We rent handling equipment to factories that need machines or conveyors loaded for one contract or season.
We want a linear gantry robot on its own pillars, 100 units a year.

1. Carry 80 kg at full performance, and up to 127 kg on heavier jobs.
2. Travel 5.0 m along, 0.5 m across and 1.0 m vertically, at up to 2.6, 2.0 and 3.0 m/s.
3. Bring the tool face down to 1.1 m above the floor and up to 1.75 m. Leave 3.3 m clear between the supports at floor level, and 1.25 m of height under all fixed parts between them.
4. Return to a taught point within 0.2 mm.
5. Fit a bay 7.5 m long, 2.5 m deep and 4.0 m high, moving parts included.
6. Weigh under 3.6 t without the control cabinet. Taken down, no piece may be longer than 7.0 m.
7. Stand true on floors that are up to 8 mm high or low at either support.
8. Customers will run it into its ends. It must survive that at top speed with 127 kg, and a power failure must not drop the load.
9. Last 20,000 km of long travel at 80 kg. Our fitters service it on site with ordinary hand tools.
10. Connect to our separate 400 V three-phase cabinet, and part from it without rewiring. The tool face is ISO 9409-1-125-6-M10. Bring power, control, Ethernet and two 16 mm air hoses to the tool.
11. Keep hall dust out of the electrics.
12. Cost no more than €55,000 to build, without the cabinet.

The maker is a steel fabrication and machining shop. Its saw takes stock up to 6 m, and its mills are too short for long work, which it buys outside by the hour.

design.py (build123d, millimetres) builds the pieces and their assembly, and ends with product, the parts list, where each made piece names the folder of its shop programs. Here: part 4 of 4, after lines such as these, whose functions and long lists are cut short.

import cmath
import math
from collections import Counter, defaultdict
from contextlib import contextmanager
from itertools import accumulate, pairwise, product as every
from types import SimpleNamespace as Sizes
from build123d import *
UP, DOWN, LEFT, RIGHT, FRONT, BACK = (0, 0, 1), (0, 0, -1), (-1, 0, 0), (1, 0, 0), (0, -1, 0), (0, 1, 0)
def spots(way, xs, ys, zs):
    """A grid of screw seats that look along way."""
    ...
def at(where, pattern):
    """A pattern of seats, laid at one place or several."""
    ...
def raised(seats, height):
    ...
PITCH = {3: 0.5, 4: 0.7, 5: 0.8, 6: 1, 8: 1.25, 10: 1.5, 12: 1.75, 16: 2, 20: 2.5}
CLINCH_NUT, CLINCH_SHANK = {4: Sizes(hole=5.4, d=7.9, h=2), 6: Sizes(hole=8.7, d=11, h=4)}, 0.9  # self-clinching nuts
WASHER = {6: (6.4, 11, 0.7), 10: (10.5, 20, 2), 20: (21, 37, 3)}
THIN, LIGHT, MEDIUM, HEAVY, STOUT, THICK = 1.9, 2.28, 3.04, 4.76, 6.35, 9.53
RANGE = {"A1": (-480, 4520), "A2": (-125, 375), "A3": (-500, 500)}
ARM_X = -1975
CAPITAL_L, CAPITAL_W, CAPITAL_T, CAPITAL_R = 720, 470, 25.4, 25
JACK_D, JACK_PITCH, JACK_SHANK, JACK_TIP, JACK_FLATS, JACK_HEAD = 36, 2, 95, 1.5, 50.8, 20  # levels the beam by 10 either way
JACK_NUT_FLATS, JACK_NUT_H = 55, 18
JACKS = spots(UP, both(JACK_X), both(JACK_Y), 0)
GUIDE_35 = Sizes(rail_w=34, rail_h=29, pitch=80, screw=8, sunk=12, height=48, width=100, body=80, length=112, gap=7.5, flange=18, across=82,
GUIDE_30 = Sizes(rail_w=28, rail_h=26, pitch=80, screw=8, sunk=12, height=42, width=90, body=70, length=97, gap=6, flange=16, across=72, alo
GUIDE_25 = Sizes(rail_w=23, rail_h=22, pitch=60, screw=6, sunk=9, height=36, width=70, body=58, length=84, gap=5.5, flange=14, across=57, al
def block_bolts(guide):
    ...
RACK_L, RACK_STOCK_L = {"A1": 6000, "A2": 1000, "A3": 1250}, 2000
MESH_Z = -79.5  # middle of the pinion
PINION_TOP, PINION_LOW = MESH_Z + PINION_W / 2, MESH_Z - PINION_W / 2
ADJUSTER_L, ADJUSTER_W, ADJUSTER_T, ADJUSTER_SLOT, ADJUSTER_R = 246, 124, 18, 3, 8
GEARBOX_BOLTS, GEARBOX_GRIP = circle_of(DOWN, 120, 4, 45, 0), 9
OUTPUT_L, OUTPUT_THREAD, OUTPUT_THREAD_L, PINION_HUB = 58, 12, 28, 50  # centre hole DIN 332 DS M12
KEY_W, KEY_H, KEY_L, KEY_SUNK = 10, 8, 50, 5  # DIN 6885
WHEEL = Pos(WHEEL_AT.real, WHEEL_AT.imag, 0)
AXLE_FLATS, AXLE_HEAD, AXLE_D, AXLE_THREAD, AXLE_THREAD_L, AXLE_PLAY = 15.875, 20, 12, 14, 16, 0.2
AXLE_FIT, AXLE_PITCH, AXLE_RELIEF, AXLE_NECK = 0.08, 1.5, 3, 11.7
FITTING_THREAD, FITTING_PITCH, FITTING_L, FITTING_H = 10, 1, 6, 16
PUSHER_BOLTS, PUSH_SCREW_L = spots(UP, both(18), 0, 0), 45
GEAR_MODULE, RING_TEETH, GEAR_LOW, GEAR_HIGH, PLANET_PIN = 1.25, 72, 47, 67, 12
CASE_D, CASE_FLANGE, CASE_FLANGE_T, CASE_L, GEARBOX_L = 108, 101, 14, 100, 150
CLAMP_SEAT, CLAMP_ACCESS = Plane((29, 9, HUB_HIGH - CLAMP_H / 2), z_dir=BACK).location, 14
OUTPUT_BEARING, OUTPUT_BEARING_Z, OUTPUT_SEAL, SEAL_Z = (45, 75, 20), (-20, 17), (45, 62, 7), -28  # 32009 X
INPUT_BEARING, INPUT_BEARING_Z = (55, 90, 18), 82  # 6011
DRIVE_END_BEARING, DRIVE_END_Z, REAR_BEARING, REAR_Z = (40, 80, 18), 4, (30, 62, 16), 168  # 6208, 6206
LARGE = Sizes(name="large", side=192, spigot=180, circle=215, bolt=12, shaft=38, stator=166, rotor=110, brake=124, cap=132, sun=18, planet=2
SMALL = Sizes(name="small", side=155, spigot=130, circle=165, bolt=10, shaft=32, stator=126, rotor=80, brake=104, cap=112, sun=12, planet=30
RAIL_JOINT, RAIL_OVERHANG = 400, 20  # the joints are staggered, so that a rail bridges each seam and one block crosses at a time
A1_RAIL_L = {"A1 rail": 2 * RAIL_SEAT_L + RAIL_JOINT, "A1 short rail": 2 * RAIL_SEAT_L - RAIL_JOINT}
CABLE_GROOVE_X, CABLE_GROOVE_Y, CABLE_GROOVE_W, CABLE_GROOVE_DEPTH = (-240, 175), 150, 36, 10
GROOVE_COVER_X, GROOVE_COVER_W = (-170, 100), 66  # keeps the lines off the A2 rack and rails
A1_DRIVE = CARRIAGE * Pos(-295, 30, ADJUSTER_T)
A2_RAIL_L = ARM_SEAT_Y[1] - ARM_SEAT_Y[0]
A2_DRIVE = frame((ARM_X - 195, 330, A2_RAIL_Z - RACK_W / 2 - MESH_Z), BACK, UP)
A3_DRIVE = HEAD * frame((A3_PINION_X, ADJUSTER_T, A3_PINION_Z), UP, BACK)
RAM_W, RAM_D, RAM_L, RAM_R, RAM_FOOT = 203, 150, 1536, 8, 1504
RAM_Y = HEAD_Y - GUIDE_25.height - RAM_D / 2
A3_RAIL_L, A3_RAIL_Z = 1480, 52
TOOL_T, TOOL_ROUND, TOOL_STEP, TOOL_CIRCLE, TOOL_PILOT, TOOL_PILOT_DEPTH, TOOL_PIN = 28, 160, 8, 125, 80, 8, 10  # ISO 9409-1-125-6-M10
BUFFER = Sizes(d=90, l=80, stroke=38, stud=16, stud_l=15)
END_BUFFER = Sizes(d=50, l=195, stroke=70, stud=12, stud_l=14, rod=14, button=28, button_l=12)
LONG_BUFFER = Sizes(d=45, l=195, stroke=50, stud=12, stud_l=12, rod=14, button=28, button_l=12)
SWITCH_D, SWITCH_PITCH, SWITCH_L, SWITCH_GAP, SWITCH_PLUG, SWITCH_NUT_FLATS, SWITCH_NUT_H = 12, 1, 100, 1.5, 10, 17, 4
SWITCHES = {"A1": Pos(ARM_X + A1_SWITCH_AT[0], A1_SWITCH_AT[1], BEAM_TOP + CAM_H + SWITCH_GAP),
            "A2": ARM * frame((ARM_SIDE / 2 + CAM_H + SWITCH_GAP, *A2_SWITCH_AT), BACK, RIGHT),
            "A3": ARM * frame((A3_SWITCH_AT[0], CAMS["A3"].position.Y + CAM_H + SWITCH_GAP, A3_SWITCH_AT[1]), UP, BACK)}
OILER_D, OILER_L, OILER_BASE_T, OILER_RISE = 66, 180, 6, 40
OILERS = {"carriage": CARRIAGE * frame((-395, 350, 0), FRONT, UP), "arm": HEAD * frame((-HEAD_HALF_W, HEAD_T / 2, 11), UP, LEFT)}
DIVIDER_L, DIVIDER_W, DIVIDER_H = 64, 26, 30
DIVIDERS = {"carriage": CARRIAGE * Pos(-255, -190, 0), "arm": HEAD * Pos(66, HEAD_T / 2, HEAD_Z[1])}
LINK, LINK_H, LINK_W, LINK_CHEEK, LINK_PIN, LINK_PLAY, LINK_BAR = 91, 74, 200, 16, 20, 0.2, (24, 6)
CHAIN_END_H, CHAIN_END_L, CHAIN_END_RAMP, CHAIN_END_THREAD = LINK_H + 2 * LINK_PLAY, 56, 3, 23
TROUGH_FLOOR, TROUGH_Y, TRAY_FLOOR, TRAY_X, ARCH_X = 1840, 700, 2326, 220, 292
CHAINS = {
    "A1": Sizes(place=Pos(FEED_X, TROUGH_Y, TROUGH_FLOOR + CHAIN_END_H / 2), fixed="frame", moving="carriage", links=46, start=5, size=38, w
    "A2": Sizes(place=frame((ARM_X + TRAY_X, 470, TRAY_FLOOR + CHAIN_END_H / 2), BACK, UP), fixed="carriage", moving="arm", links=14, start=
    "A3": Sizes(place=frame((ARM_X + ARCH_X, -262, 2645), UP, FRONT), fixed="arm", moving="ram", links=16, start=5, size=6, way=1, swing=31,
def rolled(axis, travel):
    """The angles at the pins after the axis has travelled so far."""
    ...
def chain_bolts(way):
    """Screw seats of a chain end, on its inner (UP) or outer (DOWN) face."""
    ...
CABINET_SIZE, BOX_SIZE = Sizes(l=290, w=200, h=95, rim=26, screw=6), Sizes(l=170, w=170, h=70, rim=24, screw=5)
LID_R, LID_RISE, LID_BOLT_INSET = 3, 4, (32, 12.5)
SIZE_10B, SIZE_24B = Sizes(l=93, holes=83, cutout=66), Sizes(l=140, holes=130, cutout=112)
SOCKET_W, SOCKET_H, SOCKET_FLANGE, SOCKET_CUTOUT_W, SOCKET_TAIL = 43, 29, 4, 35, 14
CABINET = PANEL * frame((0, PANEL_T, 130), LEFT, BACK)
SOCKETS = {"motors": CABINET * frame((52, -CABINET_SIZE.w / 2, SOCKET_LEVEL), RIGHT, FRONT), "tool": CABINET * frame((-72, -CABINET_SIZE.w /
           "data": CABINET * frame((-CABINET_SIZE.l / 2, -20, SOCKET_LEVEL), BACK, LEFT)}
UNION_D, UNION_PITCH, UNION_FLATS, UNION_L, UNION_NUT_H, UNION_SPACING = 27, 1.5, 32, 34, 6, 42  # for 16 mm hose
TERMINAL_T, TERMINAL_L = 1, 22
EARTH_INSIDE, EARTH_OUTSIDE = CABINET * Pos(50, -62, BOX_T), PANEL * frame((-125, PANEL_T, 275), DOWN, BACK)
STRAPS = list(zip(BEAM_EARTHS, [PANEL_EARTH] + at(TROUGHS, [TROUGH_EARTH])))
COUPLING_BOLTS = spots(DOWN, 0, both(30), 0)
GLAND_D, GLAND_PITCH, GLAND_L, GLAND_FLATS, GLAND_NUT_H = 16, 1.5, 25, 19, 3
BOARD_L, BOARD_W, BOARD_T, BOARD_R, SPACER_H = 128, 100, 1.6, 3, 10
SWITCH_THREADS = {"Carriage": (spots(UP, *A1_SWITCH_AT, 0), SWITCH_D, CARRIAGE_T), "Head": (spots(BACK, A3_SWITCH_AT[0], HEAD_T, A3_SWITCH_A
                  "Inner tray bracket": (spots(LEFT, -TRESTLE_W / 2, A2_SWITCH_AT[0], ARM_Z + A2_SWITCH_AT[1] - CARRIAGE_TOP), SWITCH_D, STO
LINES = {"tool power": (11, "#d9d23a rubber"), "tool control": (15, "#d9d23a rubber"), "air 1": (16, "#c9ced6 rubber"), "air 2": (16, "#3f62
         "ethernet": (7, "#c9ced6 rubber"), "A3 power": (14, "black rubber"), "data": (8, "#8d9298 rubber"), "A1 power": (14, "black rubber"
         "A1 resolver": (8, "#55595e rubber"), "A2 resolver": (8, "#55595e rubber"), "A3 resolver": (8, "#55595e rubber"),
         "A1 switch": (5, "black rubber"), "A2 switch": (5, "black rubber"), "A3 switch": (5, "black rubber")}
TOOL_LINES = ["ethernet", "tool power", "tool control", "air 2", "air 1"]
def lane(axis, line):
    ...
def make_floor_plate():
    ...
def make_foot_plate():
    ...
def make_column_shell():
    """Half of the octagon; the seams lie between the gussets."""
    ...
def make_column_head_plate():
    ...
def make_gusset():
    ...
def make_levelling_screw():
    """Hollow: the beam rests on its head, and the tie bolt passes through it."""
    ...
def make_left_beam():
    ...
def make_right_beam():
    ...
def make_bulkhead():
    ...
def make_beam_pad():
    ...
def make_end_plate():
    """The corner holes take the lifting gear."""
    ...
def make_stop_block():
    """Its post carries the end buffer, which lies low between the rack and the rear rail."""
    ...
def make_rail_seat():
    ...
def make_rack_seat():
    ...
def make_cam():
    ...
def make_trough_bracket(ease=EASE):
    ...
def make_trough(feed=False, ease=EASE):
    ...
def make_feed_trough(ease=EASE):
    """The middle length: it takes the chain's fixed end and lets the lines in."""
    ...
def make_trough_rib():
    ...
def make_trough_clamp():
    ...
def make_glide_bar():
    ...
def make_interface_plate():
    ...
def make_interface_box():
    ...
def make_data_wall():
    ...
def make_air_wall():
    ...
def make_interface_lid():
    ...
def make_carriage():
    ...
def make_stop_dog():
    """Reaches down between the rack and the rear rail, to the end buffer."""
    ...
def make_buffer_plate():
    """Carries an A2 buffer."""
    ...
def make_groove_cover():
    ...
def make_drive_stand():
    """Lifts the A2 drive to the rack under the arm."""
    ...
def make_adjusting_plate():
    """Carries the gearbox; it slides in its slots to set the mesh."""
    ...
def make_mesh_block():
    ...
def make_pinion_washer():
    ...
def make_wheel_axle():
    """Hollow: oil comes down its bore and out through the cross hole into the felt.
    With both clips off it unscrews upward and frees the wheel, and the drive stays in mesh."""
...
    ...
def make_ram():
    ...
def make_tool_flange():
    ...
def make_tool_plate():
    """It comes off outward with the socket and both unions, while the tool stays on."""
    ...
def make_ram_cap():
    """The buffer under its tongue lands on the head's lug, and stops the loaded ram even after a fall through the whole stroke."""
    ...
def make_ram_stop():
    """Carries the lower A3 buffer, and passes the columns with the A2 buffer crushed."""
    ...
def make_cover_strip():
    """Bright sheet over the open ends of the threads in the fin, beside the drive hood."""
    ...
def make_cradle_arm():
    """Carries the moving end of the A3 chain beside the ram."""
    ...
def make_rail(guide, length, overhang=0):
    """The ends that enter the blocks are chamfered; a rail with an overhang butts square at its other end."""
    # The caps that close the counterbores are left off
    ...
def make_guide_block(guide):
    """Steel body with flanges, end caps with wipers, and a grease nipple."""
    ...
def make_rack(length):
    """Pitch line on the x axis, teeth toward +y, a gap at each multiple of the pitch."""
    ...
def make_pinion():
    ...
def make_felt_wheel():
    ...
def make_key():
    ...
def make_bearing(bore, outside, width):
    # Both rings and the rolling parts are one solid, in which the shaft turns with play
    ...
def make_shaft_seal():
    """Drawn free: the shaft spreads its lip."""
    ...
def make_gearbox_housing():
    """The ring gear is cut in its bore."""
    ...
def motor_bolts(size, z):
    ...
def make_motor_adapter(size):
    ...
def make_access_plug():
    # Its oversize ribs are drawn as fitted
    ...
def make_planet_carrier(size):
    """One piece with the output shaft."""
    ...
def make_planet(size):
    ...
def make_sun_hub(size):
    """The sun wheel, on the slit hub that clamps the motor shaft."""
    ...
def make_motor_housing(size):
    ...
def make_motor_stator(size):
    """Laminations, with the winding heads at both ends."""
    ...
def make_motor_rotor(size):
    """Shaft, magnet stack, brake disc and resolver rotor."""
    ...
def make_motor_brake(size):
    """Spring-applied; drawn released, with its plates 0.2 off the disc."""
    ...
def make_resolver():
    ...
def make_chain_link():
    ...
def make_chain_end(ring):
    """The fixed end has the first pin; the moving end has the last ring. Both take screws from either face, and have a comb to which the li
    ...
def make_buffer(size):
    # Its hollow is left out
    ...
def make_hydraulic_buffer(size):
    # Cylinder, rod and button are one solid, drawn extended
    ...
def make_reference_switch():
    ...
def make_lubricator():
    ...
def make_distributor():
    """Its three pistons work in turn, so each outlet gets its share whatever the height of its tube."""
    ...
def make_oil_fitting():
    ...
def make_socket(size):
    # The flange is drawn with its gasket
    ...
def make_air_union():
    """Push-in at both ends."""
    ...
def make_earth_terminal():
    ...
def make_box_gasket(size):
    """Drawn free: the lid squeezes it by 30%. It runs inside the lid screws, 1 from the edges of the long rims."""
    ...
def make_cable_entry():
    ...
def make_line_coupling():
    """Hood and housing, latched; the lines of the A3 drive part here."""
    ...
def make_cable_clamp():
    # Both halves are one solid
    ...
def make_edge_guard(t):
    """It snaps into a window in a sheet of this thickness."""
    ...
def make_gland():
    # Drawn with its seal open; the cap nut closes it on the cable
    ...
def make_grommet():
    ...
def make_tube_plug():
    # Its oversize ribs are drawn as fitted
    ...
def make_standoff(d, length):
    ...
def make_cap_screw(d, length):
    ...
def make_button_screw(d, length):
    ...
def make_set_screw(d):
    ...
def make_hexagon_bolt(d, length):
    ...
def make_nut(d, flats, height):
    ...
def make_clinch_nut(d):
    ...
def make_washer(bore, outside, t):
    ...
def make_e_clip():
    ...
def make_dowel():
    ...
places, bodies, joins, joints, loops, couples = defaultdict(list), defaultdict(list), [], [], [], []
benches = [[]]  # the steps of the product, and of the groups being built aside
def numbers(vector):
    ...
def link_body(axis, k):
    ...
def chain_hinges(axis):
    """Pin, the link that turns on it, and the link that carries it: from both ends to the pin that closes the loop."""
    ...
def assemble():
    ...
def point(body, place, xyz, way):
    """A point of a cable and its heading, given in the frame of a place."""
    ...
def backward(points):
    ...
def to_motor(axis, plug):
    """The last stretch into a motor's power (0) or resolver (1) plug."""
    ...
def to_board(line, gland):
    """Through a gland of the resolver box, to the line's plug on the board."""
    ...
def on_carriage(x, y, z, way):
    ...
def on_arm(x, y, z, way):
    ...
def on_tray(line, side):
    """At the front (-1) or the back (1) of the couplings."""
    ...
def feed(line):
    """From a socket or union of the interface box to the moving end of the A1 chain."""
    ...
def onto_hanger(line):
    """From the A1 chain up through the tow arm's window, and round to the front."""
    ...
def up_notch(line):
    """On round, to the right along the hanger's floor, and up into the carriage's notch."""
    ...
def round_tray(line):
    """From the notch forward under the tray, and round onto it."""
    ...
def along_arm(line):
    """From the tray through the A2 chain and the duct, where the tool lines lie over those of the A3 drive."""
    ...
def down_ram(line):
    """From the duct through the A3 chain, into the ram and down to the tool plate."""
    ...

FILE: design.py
def lay_cables():
    tail = lambda body, axis: [point(body, SWITCHES[axis], (0, 0, SWITCH_L), UP)]
    groove = lambda y: [on_carriage(x, CABLE_GROOVE_Y + y, -5, RIGHT) for x in (GROOVE_COVER_X[0] - 8, GROOVE_COVER_X[1] + 8)] + [on_carriage(CABLE_GROOVE_X[1], CABLE_GROOVE_Y + y + 3, 10, (1, 0.15, 0.25))]
    runs = [(line, feed(line) + up_notch(line) + round_tray(line) + along_arm(line) + down_ram(line)) for line in TOOL_LINES]
    runs.append(("A3 power", feed("A3 power") + up_notch("A3 power") + round_tray("A3 power")))
    runs.append(("data", feed("data") + up_notch("data") + [on_carriage(166, 510, 22, FRONT), on_carriage(172, 375, 22, (0.3, -1, 0)), on_carriage(270, 315, 22, RIGHT)] + to_board("data", 0)))
    for axis, via in (("A1", [on_carriage(-450, 440, -60, (-0.1, -1, 0.7)), on_carriage(-460, 170, 95, (0.1, -1, 0.6))]), ("A2", [on_carriage(-370, 510, 0, (0.35, -0.3, 1)), on_carriage(-300, 420, 170, (0.2, -0.8, 1))])):
        line = f"{axis} power"
        runs.append((line, feed(line) + onto_hanger(line) + via + to_motor(axis, 0)))
    runs.append(("A1 resolver", backward(to_motor("A1", 1)) + [on_carriage(-400, 85, 75, (0.4, 1, -1)), on_carriage(-285, 155, 16, RIGHT), *groove(0), on_carriage(330, 215, 34, (1, 0.8, 0.1))] + to_board("A1 resolver", 1)))
    runs.append(("A2 resolver", backward(to_motor("A2", 1)) + [on_carriage(-320, 240, 130, (0, -0.6, -1)), on_carriage(-275, 175, 28, (1, -0.3, -0.4)), *groove(10), on_carriage(325, 228, 18, (1, 0.8, 0))] + to_board("A2 resolver", 2)))
    runs.append(("A1 switch", tail("carriage", "A1") + [on_carriage(-204, -48, 48, BACK), on_carriage(-235, 85, 46, (-0.2, 1, -0.1)), on_carriage(-228, 132, 14, (0.7, 0.5, -1)), *groove(-10), on_carriage(340, 205, 46, (1, 0.8, 0.1))] + to_board("A1 switch", 4)))
    runs.append(("A2 switch", tail("carriage", "A2") + [on_carriage(262, 395, 118, (0.3, -1, 0)), on_carriage(350, 300, 95, RIGHT)] + to_board("A2 switch", 5)))
    for line, gland, y in (("A3 resolver", 3, 185), ("A3 switch", 6, 172)):
        runs.append((line, backward([on_tray(line, -1)]) + [on_carriage(TRAY_X + lane("A2", line), y + 15, 130, DOWN), on_carriage(250, y, 68, RIGHT), on_carriage(610 - y, 280, 45, (0.2, 1, -0.3))] + to_board(line, gland)))
    for line, plug, via in (("A3 power", 0, [on_arm(65, -228, 9, (1, -1.2, 0)), on_arm(132, -264, 9, RIGHT)]), ("A3 resolver", 1, [on_arm(30, -245, 12, (1, -0.7, 0)), on_arm(160, -294, 9, RIGHT)])):
        runs.append((line, along_arm(line) + via + to_motor("A3", plug)))
    runs.append(("A3 switch", along_arm("A3 switch") + [on_arm(20, -258, 18, (1, -0.7, 0.1)), on_arm(110, -308, 22, (1, -1, -0.1))] + backward(tail("arm", "A3"))))
    cables = [{"d": LINES[line][0], "finish": LINES[line][1], "through": points} for line, points in runs]
    barrel = lambda seat: [point("frame", seat, (TERMINAL_L, 0, 4), RIGHT)]
    earth = lambda *points: cables.append({"d": 4, "finish": "#9cbf2e plastic", "through": list(points)})
    earth(point("frame", SOCKETS["motors"], (48, 0, -SOCKET_TAIL), DOWN), point("frame", CABINET, (96, -62, 40), DOWN), *backward(barrel(EARTH_INSIDE)))
    for one, other in STRAPS:
        earth(*barrel(one), *backward(barrel(other)))
    oil = lambda *points: cables.append({"d": 4, "finish": "white plastic", "through": list(points)})
    outlet = lambda body, x, way: point(body, DIVIDERS[body], (x, 0, DIVIDER_H + 14), way)
    fitting = lambda body, drive: point(body, drive * WHEEL, (0, 0, AXLE_HEAD + FITTING_H), DOWN)
    oil(point("carriage", OILERS["carriage"], (OILER_L / 2 + 14, 0, OILER_RISE), RIGHT), on_carriage(-412, 120, 45, FRONT), on_carriage(-390, -130, 60, (1, -1, 0)), outlet("carriage", -11, DOWN))
    oil(outlet("carriage", 0, UP), on_carriage(-290, -130, 85, (-0.7, 1, 0)), on_carriage(-366, 15, 88, (0.1, 1, 0)), fitting("carriage", A1_DRIVE))
    oil(outlet("carriage", 11, UP), on_carriage(-185, -60, 100, BACK), on_carriage(-183, 140, 150, (0, 1, 0.3)), on_carriage(-205, 235, 175, (-0.3, 1, 0)), fitting("carriage", A2_DRIVE))
    oil(point("arm", OILERS["arm"], (OILER_L / 2 + 14, 0, OILER_RISE), RIGHT), on_arm(-90, -410, 105, RIGHT), on_arm(20, -415, 135, RIGHT), outlet("arm", -11, DOWN))
    oil(outlet("arm", 0, UP), on_arm(150, -420, 100, (1, 0.2, -0.7)), on_arm(285, -385, -90, DOWN), on_arm(258, -378, -158, (-1, 0, -0.7)), fitting("arm", A3_DRIVE))
    return cables


def show():
    """A pick-and-place cycle through all three strokes, with no gripper fitted: down at the left end, along the beam, down at the right end and back. The chains roll with their axes."""
    (left, right), (near, far), (low, high) = RANGE.values()
    steps, here = [], (0, 0, 0)
    for goal, seconds in (((left, far, low), 0.6), ((left, 0, high), 0.7), ((right, near, high), 2.3), ((right, far, low), 0.7), ((right, far, 0), 0.4), ((0, 0, 0), 2.1)):
        count = math.ceil(max(abs(b - a) for a, b in zip(here, goal)) / LINK)
        for k in range(1, count + 1):
            move = {axis: round(a + (b - a) * k / count, 2) for axis, a, b in zip(CHAINS, here, goal)}
            for axis in CHAINS:
                now, drawn = rolled(axis, move[axis]), rolled(axis, 0)
                move |= {link_body(axis, link): round(now[pin] - drawn[pin], 4) for pin, link, _ in chain_hinges(axis)}
            steps.append({"move": move, "seconds": round(seconds / count, 3), "steady": True})
        here = goal
    return steps


# ======== The product ========

GREY, ORANGE, DARK, BRIGHT = "#53687a paint", "#f56e0a paint", "#232528 paint", "#c3c7cc paint"
S355, S235, DC01, C45, ALUMINIUM = "structural steel S355", "mild steel S235", "steel DC01", "steel C45", "aluminium 6061-T6"

MADE = {
    (S355, GREY): ["Floor plate", "Column head plate", "Left beam", "Right beam", "Beam pad", "End plate", "Stop block"],
    (S355, BRIGHT): ["Foot plate"],
    (S355, "#a9adb3 paint"): ["Rail seat", "Rack seat"],
    (S235, GREY): ["Column shell", "Gusset", "Bulkhead", "Trough bracket", "Trough", "Feed trough", "Trough rib", "Interface plate"],
    (S355, ORANGE): ["Arm tube", "Wide arm seat", "Narrow arm seat", "Arm flange", "Arm cap", "Tool flange", "Ram cap", "Ram stop", "Stop dog"],
    (S235, ORANGE): ["Chain hanger", "Inner tray bracket", "Outer tray bracket", "Chain tray", "Box bracket", "Bracket cheek", "Post sole", "Chain post", "Chain arm", "Crossbar", "Chain cradle", "Cradle arm", "Tool plate"],
    (DC01, ORANGE): ["Drive hood", "Groove cover", "Arm cover"],
    (DC01, DARK): ["Interface box", "Data wall", "Air wall", "Interface lid"],
    (DC01, BRIGHT): ["Cable duct"],
    (ALUMINIUM, ORANGE): ["Carriage", "Drive stand", "Head", "Ram"],
    (DC01, "#35363a paint"): ["Resolver box", "Box wall", "Box lid"],
    (ALUMINIUM, "aluminium"): ["Cover strip", "Trough clamp"],
    (C45, "zinc steel"): ["Levelling screw", "Adjusting plate", "Mesh block", "Cam", "Pinion washer", "Buffer plate"],
    ("free-cutting steel 11SMnPb30", "zinc steel"): ["Wheel axle"],
    ("acetal (POM)", "white plastic"): ["Glide bar"],
    ("FR4", "green"): ["Resolver board"]}
STANDARD = {"Cap screw": "ISO4762", "Button screw": "ISO7380", "Set screw": "ISO4026"}


def made(piece):
    """Material and finish of a piece that the shop makes."""
    return next(key for key, names in MADE.items() if piece in names)


def thread(seats, d, depth, pitch=None, male=False):
    return [{"male": male, "d": d, "pitch": pitch or PITCH[d], "from": numbers(s.position), "to": numbers(s.position - Plane(s).z_dir * depth)} for s in seats]


def bought(name, material, finish, grams=None, threads=None):
    return {"bought": name, "material": material, "finish": finish, **({"grams": grams} if grams else {}), **({"threads": threads} if threads else {})}


def drive_parts(size, motor, grams):
    """The parts of one gearbox and of one motor."""
    gearbox, kind, steel = f"planetary gearbox size 100, ratio {1 + RING_TEETH // size.sun}:1, 3 arcmin", size.name.capitalize(), "case-hardening steel 16MnCr5"
    return {
        f"{kind} gearbox housing": bought(gearbox, steel, BRIGHT, 3400, thread(GEARBOX_BOLTS, 8, CASE_FLANGE_T)),
        f"{kind} gearbox adapter": bought(gearbox, ALUMINIUM, "#d5d8dc paint", grams[0], thread(motor_bolts(size, GEARBOX_L), size.bolt, 28)),
        f"{kind} gearbox carrier": bought(gearbox, steel, "steel", 2000, thread(spots(DOWN, 0, 0, PINION_LOW + 1), OUTPUT_THREAD, OUTPUT_THREAD_L)),
        f"{kind} gearbox sun": bought(gearbox, steel, "steel", 1100, thread(raised([CLAMP_SEAT], -10), 6, 16)),
        f"{kind} gearbox planet": bought(gearbox, steel, "steel", 130),
        f"{kind} gearbox seal": bought(gearbox, "rubber FKM", "black rubber", 20),
        f"{kind} gearbox output bearing": bought(gearbox, "bearing steel 100Cr6", "steel", 340),
        f"{kind} gearbox input bearing": bought(gearbox, "bearing steel 100Cr6", "steel", 380),
        f"{kind} motor housing": bought(motor, ALUMINIUM, DARK, grams[1]),
        f"{kind} motor stator": bought(motor, "electrical steel M270-35A", "copper", grams[2]),
        f"{kind} motor rotor": bought(motor, C45, "steel", grams[3]),
        f"{kind} motor brake": bought(motor, C45, "blackened steel", grams[4]),
        f"{kind} motor resolver": bought(motor, "electrical steel M270-35A", "brass", 250),
        f"{kind} motor front bearing": bought(motor, "bearing steel 100Cr6", "steel", 370),
        f"{kind} motor rear bearing": bought(motor, "bearing steel 100Cr6", "steel", 200)}


def piece_list():
    pieces = {name: {"folder": name.lower().replace(" ", "_"), "material": material, "finish": finish} for (material, finish), names in MADE.items() for name in names}
    jack = thread([Location()], JACK_D, JACK_SHANK, JACK_PITCH, male=True)
    pieces["Levelling screw"]["threads"] = jack
    pieces["Column head plate"]["threads"] = thread(raised(JACKS, CAPITAL_T), JACK_D, CAPITAL_T, JACK_PITCH)
    pieces["Wheel axle"]["threads"] = (thread([Pos(0, 0, -AXLE_RELIEF)], AXLE_THREAD, AXLE_THREAD_L - AXLE_RELIEF, AXLE_PITCH, male=True)
                                       + thread([Pos(0, 0, AXLE_HEAD)], FITTING_THREAD, FITTING_L + 2, FITTING_PITCH))
    for name, hole in SWITCH_THREADS.items():
        pieces[name]["threads"] = thread(*hole, SWITCH_PITCH)
    pieces["Adjusting plate"]["threads"] = thread([WHEEL], AXLE_THREAD, ADJUSTER_T, AXLE_PITCH)
    for name in places:
        kind, _, size = name.removesuffix(", thread lock").rpartition(" ")
        if kind in STANDARD:
            pieces[name] = {"bought": f"{STANDARD[kind]} {size}"}
    pieces |= {name: {"bought": standard} for name, standard in (
        ("Foot bolt", "ISO4017 M20x80"), ("Tie bolt", "ISO4017 M20x140"), ("Washer M20", "ISO7089 M20"), ("Washer M10", "ISO7089 M10"),
        ("Push screw", f"ISO4017 M8x{PUSH_SCREW_L}"), ("Earth screw", "ISO4762 M6x10"), ("Nut M8", "ISO4032 M8"), ("E-clip", "DIN6799 9"), ("Dowel", "ISO2338 10x30"),
        ("Spacer", f"STANDOFF M3x{SPACER_H}"), *((f"Clinch nut M{d}", f"CLINCH M{d}") for d in CLINCH_NUT),
        *((f"Lid standoff M{size.screw}", f"STANDOFF M{size.screw}x{LID_RISE}") for size in (CABINET_SIZE, BOX_SIZE)))}
    for axis, guide, size, grams in (("A1", GUIDE_35, 35, 1560), ("A2", GUIDE_30, 30, 1090), ("A3", GUIDE_25, 25, 590)):
        pieces[f"{axis} rail"] = bought(f"profile rail size {size}, hardened and ground", "bearing steel 100Cr6", "steel")
        pieces[f"{axis} guide block"] = bought(f"ball guide block size {size}, flange type, with wipers", "bearing steel 100Cr6", "blackened steel", grams, thread(block_bolts(guide), guide.bolt, guide.flange))
        pieces[f"{axis} rack"] = bought(f"helical rack module 3, 29 x 29 x {RACK_L[axis]}, hardened and ground" + ", in matched lengths" * (RACK_L[axis] > RACK_STOCK_L), C45, "steel")
    ends, stud = chain_bolts(UP) + chain_bolts(DOWN), lambda size: thread([Location()], size.stud, size.stud_l, male=True)
    return pieces | drive_parts(LARGE, "servo motor 400 V, 22 Nm, 4500 rpm, with resolver, Pt1000 and 24 V brake 32 Nm", (3600, 5600, 7600, 6900, 2400)) | drive_parts(
        SMALL, "servo motor 400 V, 10 Nm, 4500 rpm, with resolver, Pt1000 and 24 V brake 12 Nm", (2300, 3900, 4400, 4300, 1500)) | {
        "A1 short rail": pieces["A1 rail"],
        "Pinion": bought("helical pinion module 3, 20 teeth, with keyed hub, hardened and ground", "case-hardening steel 16MnCr5", "steel"),
        "Felt wheel": bought("helical lubricating wheel module 3, 20 teeth", "felt", "#d8cfb4 felt"),
        "Key": bought(f"parallel key DIN 6885 A {KEY_W} x {KEY_H} x {KEY_L}", C45, "steel"),
        "Lock nut": bought("thin hexagon nut ISO 8675 M36x2", C45, "zinc steel", threads=thread([Pos(0, 0, JACK_NUT_H)], JACK_D, JACK_NUT_H, JACK_PITCH)),
        "Chain link": bought("energy chain link 200 x 74, pitch 91, with two separators; radius 170, on A1 radius 200 with a reverse radius of 1300", "PA6-GF30", "#474a50 plastic"),
        "Chain fixed end": bought("energy chain end bracket with pin and strain relief, 200 x 74", "PA6-GF30", "#474a50 plastic", threads=thread(ends, 6, CHAIN_END_THREAD)),
        "Chain moving end": bought("energy chain end bracket with bore and strain relief, 200 x 74", "PA6-GF30", "#474a50 plastic", threads=thread(at(Pos(LINK, 0, 0) * Rot(0, 0, 180), ends), 6, CHAIN_END_THREAD)),
        "End buffer": bought("hydraulic safety buffer 50 x 195, stroke 70, 3250 J, M12 stud", C45, "zinc steel", 1500, stud(END_BUFFER)),
        "Buffer": bought("co-polyester profile buffer 90 x 80, stroke 38, 1250 J at an emergency stop, M16 stud", "TPE", "black rubber", 360, stud(BUFFER)),
        "Long buffer": bought("hydraulic safety buffer 45 x 195, stroke 50, 2350 J, M12 stud", C45, "blackened steel", 1300, stud(LONG_BUFFER)),
        "Reference switch": bought("inductive proximity switch M12x1, long body, 24 V PNP, 4 mm", "brass C360", "nickel", 45,
                                   thread([Pos(0, 0, SWITCH_L - SWITCH_PLUG)], SWITCH_D, SWITCH_L - SWITCH_PLUG, SWITCH_PITCH, male=True)),
        "Switch nut": bought("sensor lock nut M12x1", "brass C360", "nickel", threads=thread([Pos(0, 0, SWITCH_NUT_H)], SWITCH_D, SWITCH_NUT_H, SWITCH_PITCH)),
        "Lubricator": bought("battery-driven oil dispenser 250 cm3, with piston pump, 70 bar", "PA6-GF30", "#dfe2e6 plastic", 650),
        "Distributor": bought("progressive metering distributor, one inlet, two outlets with check valves", ALUMINIUM, "aluminium", 140),
        "Oil fitting": bought("push-in fitting M10x1 for 4 mm tube", "brass C360", "nickel", 12, thread([Location()], FITTING_THREAD, FITTING_L, FITTING_PITCH, male=True)),
        "Air union": bought("push-in bulkhead union M27x1.5 for 16 mm hose", "brass C360", "nickel", 110, thread([Location()], UNION_D, UNION_L, UNION_PITCH, male=True)),
        "Union nut": bought("bulkhead nut M27x1.5", "brass C360", "nickel", threads=thread([Pos(0, 0, UNION_NUT_H)], UNION_D, UNION_NUT_H, UNION_PITCH)),
        "Earth terminal": bought("ring terminal DIN 46234 6-6", "copper C110", "tin"),
        "Toothed washer": bought("serrated lock washer DIN 6798 A 6.4", "spring steel", "zinc steel"),
        "Box gasket": bought("self-adhesive closed-cell foam strip 6 x 3", "EPDM foam", "black foam"),
        "Interface gasket": bought("self-adhesive closed-cell foam strip 6 x 3", "EPDM foam", "black foam"),
        "Motor socket": bought("heavy-duty connector size 24B, bulkhead housing with six modules, 1000 V: 6 x 70 A for A1 and A3, 3 x 40 A for A2, 6 x 16 A for the brakes, screens", "aluminium A380", BRIGHT, 480),
        "Socket": bought("heavy-duty connector size 10B, bulkhead housing with modular insert, 500 V 40 A", "aluminium A380", BRIGHT, 220),
        "Tool socket": bought("heavy-duty connector size 10B, bulkhead housing with female modules for power, control and Ethernet, 500 V 40 A", "aluminium A380", BRIGHT, 220),
        "Cable entry": bought("split cable entry frame with gasket, grommets and strain relief", "PA6-GF30", "black plastic", 110),
        "Cable clamp": bought("clamp body DIN 3015, bore 28", "PP", "black plastic", 35),
        "Line coupling": bought("line connector size 10B, hood and housing, 1000 V 70 A, with a module for the brake", "aluminium A380", BRIGHT, 520, thread(COUPLING_BOLTS, 6, 15)),
        "Signal coupling": bought("line connector size 10B, hood and housing, with screened modules, 50 V 5 A", "aluminium A380", BRIGHT, 480, thread(COUPLING_BOLTS, 6, 15)),
        "Gland": bought("EMC cable gland M16x1.5, with screen contact", "brass C360", "nickel", 28, thread([Location()], GLAND_D, 8, GLAND_PITCH, male=True)),
        "Trough edge guard": bought("edge protection profile for 3 mm sheet, cut to length", "rubber EPDM", "black rubber"),
        "Hanger edge guard": bought("edge protection profile for 6 mm sheet, cut to length", "rubber EPDM", "black rubber"),
        "Grommet": bought("cable grommet 56 x 48", "rubber EPDM", "black rubber"),
        "Access plug": bought("sealing plug 14", "LDPE", "black plastic"),
        "Tube plug": bought("ribbed plug for square tube 76.2", "LDPE", "black plastic"),
        "Gland nut": bought("EMC lock nut M16x1.5, with cutting teeth", "brass C360", "nickel", threads=thread([Pos(0, 0, GLAND_NUT_H)], GLAND_D, GLAND_NUT_H, GLAND_PITCH))}


def oil_way(drive):
    """From the fitting on a drive, down the felt wheel's axle, to its outlet."""
    inlet, outlet = (numbers((drive * WHEEL * Pos(*spot)).position) for spot in ((0, 0, AXLE_HEAD + FITTING_H - 2), (AXLE_D / 2 - 1, 0, MESH_Z)))
    return {"of": "oil", "bar": 5, "in": inlet, "out": outlet, "bore": 2}


def placed(piece, shape):
    return [place * shape for place in places[piece]]


if __name__ == "__main__":
    motors = assemble()
    assembly = Compound(children=[
        *placed("Floor plate", make_floor_plate()),  # Floor plate
        *placed("Foot plate", make_foot_plate()),  # Foot plate
        *placed("Column shell", make_column_shell()),  # Column shell
        *placed("Column head plate", make_column_head_plate()),  # Column head plate
        *placed("Gusset", make_gusset()),  # Gusset
        *placed("Washer M20", make_washer(*WASHER[20])),  # Washer M20
        *placed("Foot bolt", make_hexagon_bolt(20, 80)),  # Foot bolt
        *placed("Levelling screw", make_levelling_screw()),  # Levelling screw
        *placed("Lock nut", make_nut(JACK_D, JACK_NUT_FLATS, JACK_NUT_H)),  # Lock nut
        *placed("Left beam", make_left_beam()),  # Left beam
        *placed("Bulkhead", make_bulkhead()),  # Bulkhead
        *placed("Right beam", make_right_beam()),  # Right beam
        *placed("End plate", make_end_plate()),  # End plate
        *placed("Beam pad", make_beam_pad()),  # Beam pad
        *placed("Rack seat", make_rack_seat()),  # Rack seat
        *placed("Rail seat", make_rail_seat()),  # Rail seat
        *placed("Tie bolt", make_hexagon_bolt(20, 140)),  # Tie bolt
        *placed("A1 rail", make_rail(GUIDE_35, A1_RAIL_L["A1 rail"], RAIL_OVERHANG)),  # A1 rail
        *placed("A1 short rail", make_rail(GUIDE_35, A1_RAIL_L["A1 short rail"], RAIL_OVERHANG)),  # A1 short rail
        *placed("A1 rack", make_rack(RACK_L["A1"])),  # A1 rack
        *placed("Cam", make_cam()),  # Cam
        *placed("Trough bracket", make_trough_bracket()),  # Trough bracket
        *placed("Trough", make_trough()),  # Trough
        *placed("Feed trough", make_feed_trough()),  # Feed trough
        *placed("Trough rib", make_trough_rib()),  # Trough rib
        *placed("Trough edge guard", make_edge_guard(MEDIUM)),  # Trough edge guard
        *placed("Trough clamp", make_trough_clamp()),  # Trough clamp
        *placed("Glide bar", make_glide_bar()),  # Glide bar
        *placed("Interface plate", make_interface_plate()),  # Interface plate
        *placed("Cable clamp", make_cable_clamp()),  # Cable clamp
        *placed("Toothed washer", make_washer(*WASHER[6])),  # Toothed washer
        *placed("Earth terminal", make_earth_terminal()),  # Earth terminal
        *placed("Earth screw", make_cap_screw(6, 10)),  # Earth screw
        *placed("Interface box", make_interface_box()),  # Interface box
        *placed("Data wall", make_data_wall()),  # Data wall
        *placed("Air wall", make_air_wall()),  # Air wall
        *placed("Interface gasket", make_box_gasket(CABINET_SIZE)),  # Interface gasket
        *placed("Interface lid", make_interface_lid()),  # Interface lid
        *placed("Clinch nut M4", make_clinch_nut(4)),  # Clinch nut M4
        *placed("Clinch nut M6", make_clinch_nut(6)),  # Clinch nut M6
        *placed("Lid standoff M5", make_standoff(5, LID_RISE)),  # Lid standoff M5
        *placed("Lid standoff M6", make_standoff(6, LID_RISE)),  # Lid standoff M6
        *placed("Air union", make_air_union()),  # Air union
        *placed("Union nut", make_nut(UNION_D, UNION_FLATS, UNION_NUT_H)),  # Union nut
        *placed("Motor socket", make_socket(SIZE_24B)),  # Motor socket
        *placed("Socket", make_socket(SIZE_10B)),  # Socket
        *placed("Cable entry", make_cable_entry()),  # Cable entry
        *placed("A1 guide block", make_guide_block(GUIDE_35)),  # A1 guide block
        *placed("Carriage", make_carriage()),  # Carriage
        *placed("A2 guide block", make_guide_block(GUIDE_30)),  # A2 guide block
        *placed("Chain hanger", make_chain_hanger()),  # Chain hanger
        *placed("Hanger edge guard", make_edge_guard(STOUT)),  # Hanger edge guard
        *placed("Buffer plate", make_buffer_plate()),  # Buffer plate
        *placed("Stop dog", make_stop_dog()),  # Stop dog
        *placed("Buffer", make_buffer(BUFFER)),  # Buffer
        *placed("Groove cover", make_groove_cover()),  # Groove cover
        *placed("Stop block", make_stop_block()),  # Stop block
        *placed("End buffer", make_hydraulic_buffer(END_BUFFER)),  # End buffer
        *placed("Reference switch", make_reference_switch()),  # Reference switch
        *placed("Switch nut", make_nut(SWITCH_D, SWITCH_NUT_FLATS, SWITCH_NUT_H)),  # Switch nut
        *placed("Arm tube", make_arm_tube()),  # Arm tube
        *placed("Wide arm seat", make_wide_arm_seat()),  # Wide arm seat
        *placed("Narrow arm seat", make_narrow_arm_seat()),  # Narrow arm seat
        *placed("Arm flange", make_arm_flange()),  # Arm flange
        *placed("Arm cap", make_arm_cap()),  # Arm cap
        *placed("Arm cover", make_arm_cover()),  # Arm cover
        *placed("A2 rail", make_rail(GUIDE_30, A2_RAIL_L)),  # A2 rail
        *placed("A2 rack", make_rack(RACK_L["A2"])),  # A2 rack
        *placed("Dowel", make_dowel()),  # Dowel
        *placed("Head", make_head()),  # Head
        *placed("A3 guide block", make_guide_block(GUIDE_25)),  # A3 guide block
        *placed("Ram", make_ram()),  # Ram
        *placed("A3 rail", make_rail(GUIDE_25, A3_RAIL_L)),  # A3 rail
        *placed("A3 rack", make_rack(RACK_L["A3"])),  # A3 rack
        *placed("Cover strip", make_cover_strip()),  # Cover strip
        *placed("Grommet", make_grommet()),  # Grommet
        *placed("Tool flange", make_tool_flange()),  # Tool flange
        *placed("Tool plate", make_tool_plate()),  # Tool plate
        *placed("Tool socket", make_socket(SIZE_10B)),  # Tool socket
        *placed("Ram cap", make_ram_cap()),  # Ram cap
        *placed("Long buffer", make_hydraulic_buffer(LONG_BUFFER)),  # Long buffer
        *placed("Ram stop", make_ram_stop()),  # Ram stop
        *placed("Cradle arm", make_cradle_arm()),  # Cradle arm
        *placed("Drive stand", make_drive_stand()),  # Drive stand
        *placed("Mesh block", make_mesh_block()),  # Mesh block
        *placed("Large gearbox housing", make_gearbox_housing()),  # Large gearbox housing
        *placed("Large gearbox carrier", make_planet_carrier(LARGE)),  # Large gearbox carrier
        *placed("Large gearbox sun", make_sun_hub(LARGE)),  # Large gearbox sun
        *placed("Large gearbox planet", make_planet(LARGE)),  # Large gearbox planet
        *placed("Large gearbox adapter", make_motor_adapter(LARGE)),  # Large gearbox adapter
        *placed("Large gearbox seal", make_shaft_seal()),  # Large gearbox seal
        *placed("Large gearbox output bearing", make_bearing(*OUTPUT_BEARING)),  # Large gearbox output bearing
        *placed("Large gearbox input bearing", make_bearing(*INPUT_BEARING)),  # Large gearbox input bearing
        *placed("Adjusting plate", make_adjusting_plate()),  # Adjusting plate
        *placed("Wheel axle", make_wheel_axle()),  # Wheel axle
        *placed("Oil fitting", make_oil_fitting()),  # Oil fitting
        *placed("Key", make_key()),  # Key
        *placed("Pinion", make_pinion()),  # Pinion
        *placed("Felt wheel", make_felt_wheel()),  # Felt wheel
        *placed("Pinion washer", make_pinion_washer()),  # Pinion washer
        *placed("E-clip", make_e_clip()),  # E-clip
        *placed("Washer M10", make_washer(*WASHER[10])),  # Washer M10
        *placed("Nut M8", make_nut(8, 13, 6.8)),  # Nut M8
        *placed("Push screw", make_hexagon_bolt(8, PUSH_SCREW_L)),  # Push screw
        *placed("Large motor housing", make_motor_housing(LARGE)),  # Large motor housing
        *placed("Large motor stator", make_motor_stator(LARGE)),  # Large motor stator
        *placed("Large motor rotor", make_motor_rotor(LARGE)),  # Large motor rotor
        *placed("Large motor brake", make_motor_brake(LARGE)),  # Large motor brake
        *placed("Large motor resolver", make_resolver()),  # Large motor resolver
        *placed("Large motor front bearing", make_bearing(*DRIVE_END_BEARING)),  # Large motor front bearing
        *placed("Large motor rear bearing", make_bearing(*REAR_BEARING)),  # Large motor rear bearing
        *placed("Access plug", make_access_plug()),  # Access plug
        *placed("Small gearbox housing", make_gearbox_housing()),  # Small gearbox housing
        *placed("Small gearbox carrier", make_planet_carrier(SMALL)),  # Small gearbox carrier
        *placed("Small gearbox sun", make_sun_hub(SMALL)),  # Small gearbox sun
        *placed("Small gearbox planet", make_planet(SMALL)),  # Small gearbox planet
        *placed("Small gearbox adapter", make_motor_adapter(SMALL)),  # Small gearbox adapter
        *placed("Small gearbox seal", make_shaft_seal()),  # Small gearbox seal
        *placed("Small gearbox output bearing", make_bearing(*OUTPUT_BEARING)),  # Small gearbox output bearing
        *placed("Small gearbox input bearing", make_bearing(*INPUT_BEARING)),  # Small gearbox input bearing
        *placed("Small motor housing", make_motor_housing(SMALL)),  # Small motor housing
        *placed("Small motor stator", make_motor_stator(SMALL)),  # Small motor stator
        *placed("Small motor rotor", make_motor_rotor(SMALL)),  # Small motor rotor
        *placed("Small motor brake", make_motor_brake(SMALL)),  # Small motor brake
        *placed("Small motor resolver", make_resolver()),  # Small motor resolver
        *placed("Small motor front bearing", make_bearing(*DRIVE_END_BEARING)),  # Small motor front bearing
        *placed("Small motor rear bearing", make_bearing(*REAR_BEARING)),  # Small motor rear bearing
        *placed("Inner tray bracket", make_inner_tray_bracket()),  # Inner tray bracket
        *placed("Outer tray bracket", make_outer_tray_bracket()),  # Outer tray bracket
        *placed("Resolver box", make_resolver_box()),  # Resolver box
        *placed("Box wall", make_box_wall()),  # Box wall
        *placed("Box gasket", make_box_gasket(BOX_SIZE)),  # Box gasket
        *placed("Gland", make_gland()),  # Gland
        *placed("Gland nut", make_nut(GLAND_D, GLAND_FLATS, GLAND_NUT_H)),  # Gland nut
        *placed("Spacer", make_standoff(3, SPACER_H)),  # Spacer
        *placed("Resolver board", make_resolver_board()),  # Resolver board
        *placed("Box lid", make_box_lid()),  # Box lid
        *placed("Box bracket", make_box_bracket()),  # Box bracket
        *placed("Bracket cheek", make_bracket_cheek()),  # Bracket cheek
        *placed("Post sole", make_post_sole()),  # Post sole
        *placed("Chain post", make_chain_post()),  # Chain post
        *placed("Chain arm", make_chain_arm()),  # Chain arm
        *placed("Crossbar", make_crossbar()),  # Crossbar
        *placed("Tube plug", make_tube_plug()),  # Tube plug
        *placed("Cable duct", make_cable_duct()),  # Cable duct
        *placed("Lubricator", make_lubricator()),  # Lubricator
        *placed("Distributor", make_distributor()),  # Distributor
        *placed("Drive hood", make_drive_hood()),  # Drive hood
        *placed("Chain fixed end", make_chain_end(ring=False)),  # Chain fixed end
        *placed("Chain link", make_chain_link()),  # Chain link
        *placed("Chain moving end", make_chain_end(ring=True)),  # Chain moving end
        *placed("Chain tray", make_chain_tray()),  # Chain tray
        *placed("Line coupling", make_line_coupling()),  # Line coupling
        *placed("Signal coupling", make_line_coupling()),  # Signal coupling
        *placed("Chain cradle", make_chain_cradle()),  # Chain cradle
        *placed("Button screw M5x10, thread lock", make_button_screw(5, 10)),  # Button screw M5x10, thread lock
        *placed("Button screw M5x16, thread lock", make_button_screw(5, 16)),  # Button screw M5x16, thread lock
        *placed("Button screw M6x10, thread lock", make_button_screw(6, 10)),  # Button screw M6x10, thread lock
        *placed("Button screw M6x16, thread lock", make_button_screw(6, 16)),  # Button screw M6x16, thread lock
        *placed("Button screw M6x25, thread lock", make_button_screw(6, 25)),  # Button screw M6x25, thread lock
        *placed("Cap screw M3x6, thread lock", make_cap_screw(3, 6)),  # Cap screw M3x6, thread lock
        *placed("Cap screw M4x10, thread lock", make_cap_screw(4, 10)),  # Cap screw M4x10, thread lock
        *placed("Cap screw M4x16", make_cap_screw(4, 16)),  # Cap screw M4x16
        *placed("Cap screw M6x10, thread lock", make_cap_screw(6, 10)),  # Cap screw M6x10, thread lock
        *placed("Cap screw M6x20", make_cap_screw(6, 20)),  # Cap screw M6x20
        *placed("Cap screw M6x30", make_cap_screw(6, 30)),  # Cap screw M6x30
        *placed("Cap screw M6x40", make_cap_screw(6, 40)),  # Cap screw M6x40
        *placed("Cap screw M8x25, thread lock", make_cap_screw(8, 25)),  # Cap screw M8x25, thread lock
        *placed("Cap screw M8x35", make_cap_screw(8, 35)),  # Cap screw M8x35
        *placed("Cap screw M10x20, thread lock", make_cap_screw(10, 20)),  # Cap screw M10x20, thread lock
        *placed("Cap screw M10x35", make_cap_screw(10, 35)),  # Cap screw M10x35
        *placed("Cap screw M10x90", make_cap_screw(10, 90)),  # Cap screw M10x90
        *placed("Cap screw M12x25, thread lock", make_cap_screw(12, 25)),  # Cap screw M12x25, thread lock
        *placed("Cap screw M12x35, thread lock", make_cap_screw(12, 35)),  # Cap screw M12x35, thread lock
        *placed("Cap screw M12x65", make_cap_screw(12, 65)),  # Cap screw M12x65
        *placed("Set screw M6x6, thread lock", make_set_screw(6)),  # Set screw M6x6, thread lock
    ])

    product = {
        "name": "Three-axis linear gantry robot, 80 kg",
        "yearly": 100,
        "pieces": piece_list(),
        "bodies": bodies,
        "joins": joins,
        "joints": joints,
        "loops": loops,
        "couples": couples,
        # Force: motor torque x ratio x 0.95 / pinion radius; the amplifiers limit the peak to 60 N m on A1 and A3, and to 30 N m on A2
        "drives": [{"joint": "A1", "by": motors["A1"], "rated": 3280, "peak": 8900, "speed": 2600, "brake": True},
                   {"joint": "A2", "by": motors["A2"], "rated": 2090, "peak": 6200, "speed": 2000, "brake": True},
                   {"joint": "A3", "by": motors["A3"], "rated": 3280, "peak": 8900, "speed": 3000, "brake": True}],
        "tools": [{"on": "Tool flange-1", "at": [ARM_X, RAM_Y, RAM_FOOT - TOOL_T], "payload_kg": 127}],
        # Supply: the cabinet holds the fuses, the amplifiers and the two-channel stop circuit, category 1: the amplifiers brake at peak current,
        #   on the axes' own energy if the mains fail (its 24 V has a battery); only then the torque goes off and the brakes drop.
        #   400 V, three servo amplifiers (A1, A3: 20 A, 55 A peak; A2: 9 A, 27 A peak) -> motor socket -> A1, A2, A3 power lines (A3: by the line coupling) -> motors
        #   24 V 4 A, brake outputs -> motor socket -> a pair in each power line -> the three brakes
        #   24 V 0.5 A and RS-485 -> data socket -> data line -> resolver board, which stores the turn counts when it sees this supply fall
        #   resolver board -> A1, A2, A3 resolver lines (excitation, sine, cosine, winding temperature) and switch lines (24 V, PNP input; A3: by the signal coupling)
        #   the user's power, control and Ethernet -> tool socket, and two air hoses -> unions; all five -> the three chains -> socket and unions in the tool plate
        #   earth: the cabinet's conductor -> outer earth screw -> plate -> a strap -> beam -> a strap to each trough; inner earth screw -> box and motor socket
        #   -> a core in each power line -> motor housings, and so carriage and arm; the tool power line's core earths the ram
        "cables": lay_cables(),
        "order": benches[0],  # the lines go in before the covers and lids over them, and each weldment is machined and painted before it is fitted
        "show": show(),
        "stands": False,
        "mounted": ["Floor plate-1", "Floor plate-2"],  # by the site's bonded anchors; the robot runs inside a fence
        "spec": {"grams": 3200000, "volts": 400, "mates": [["Tool flange-1", "PCD 125"]], "flows": [oil_way(drive) for drive in (A1_DRIVE, A2_DRIVE, A3_DRIVE)]},
    }
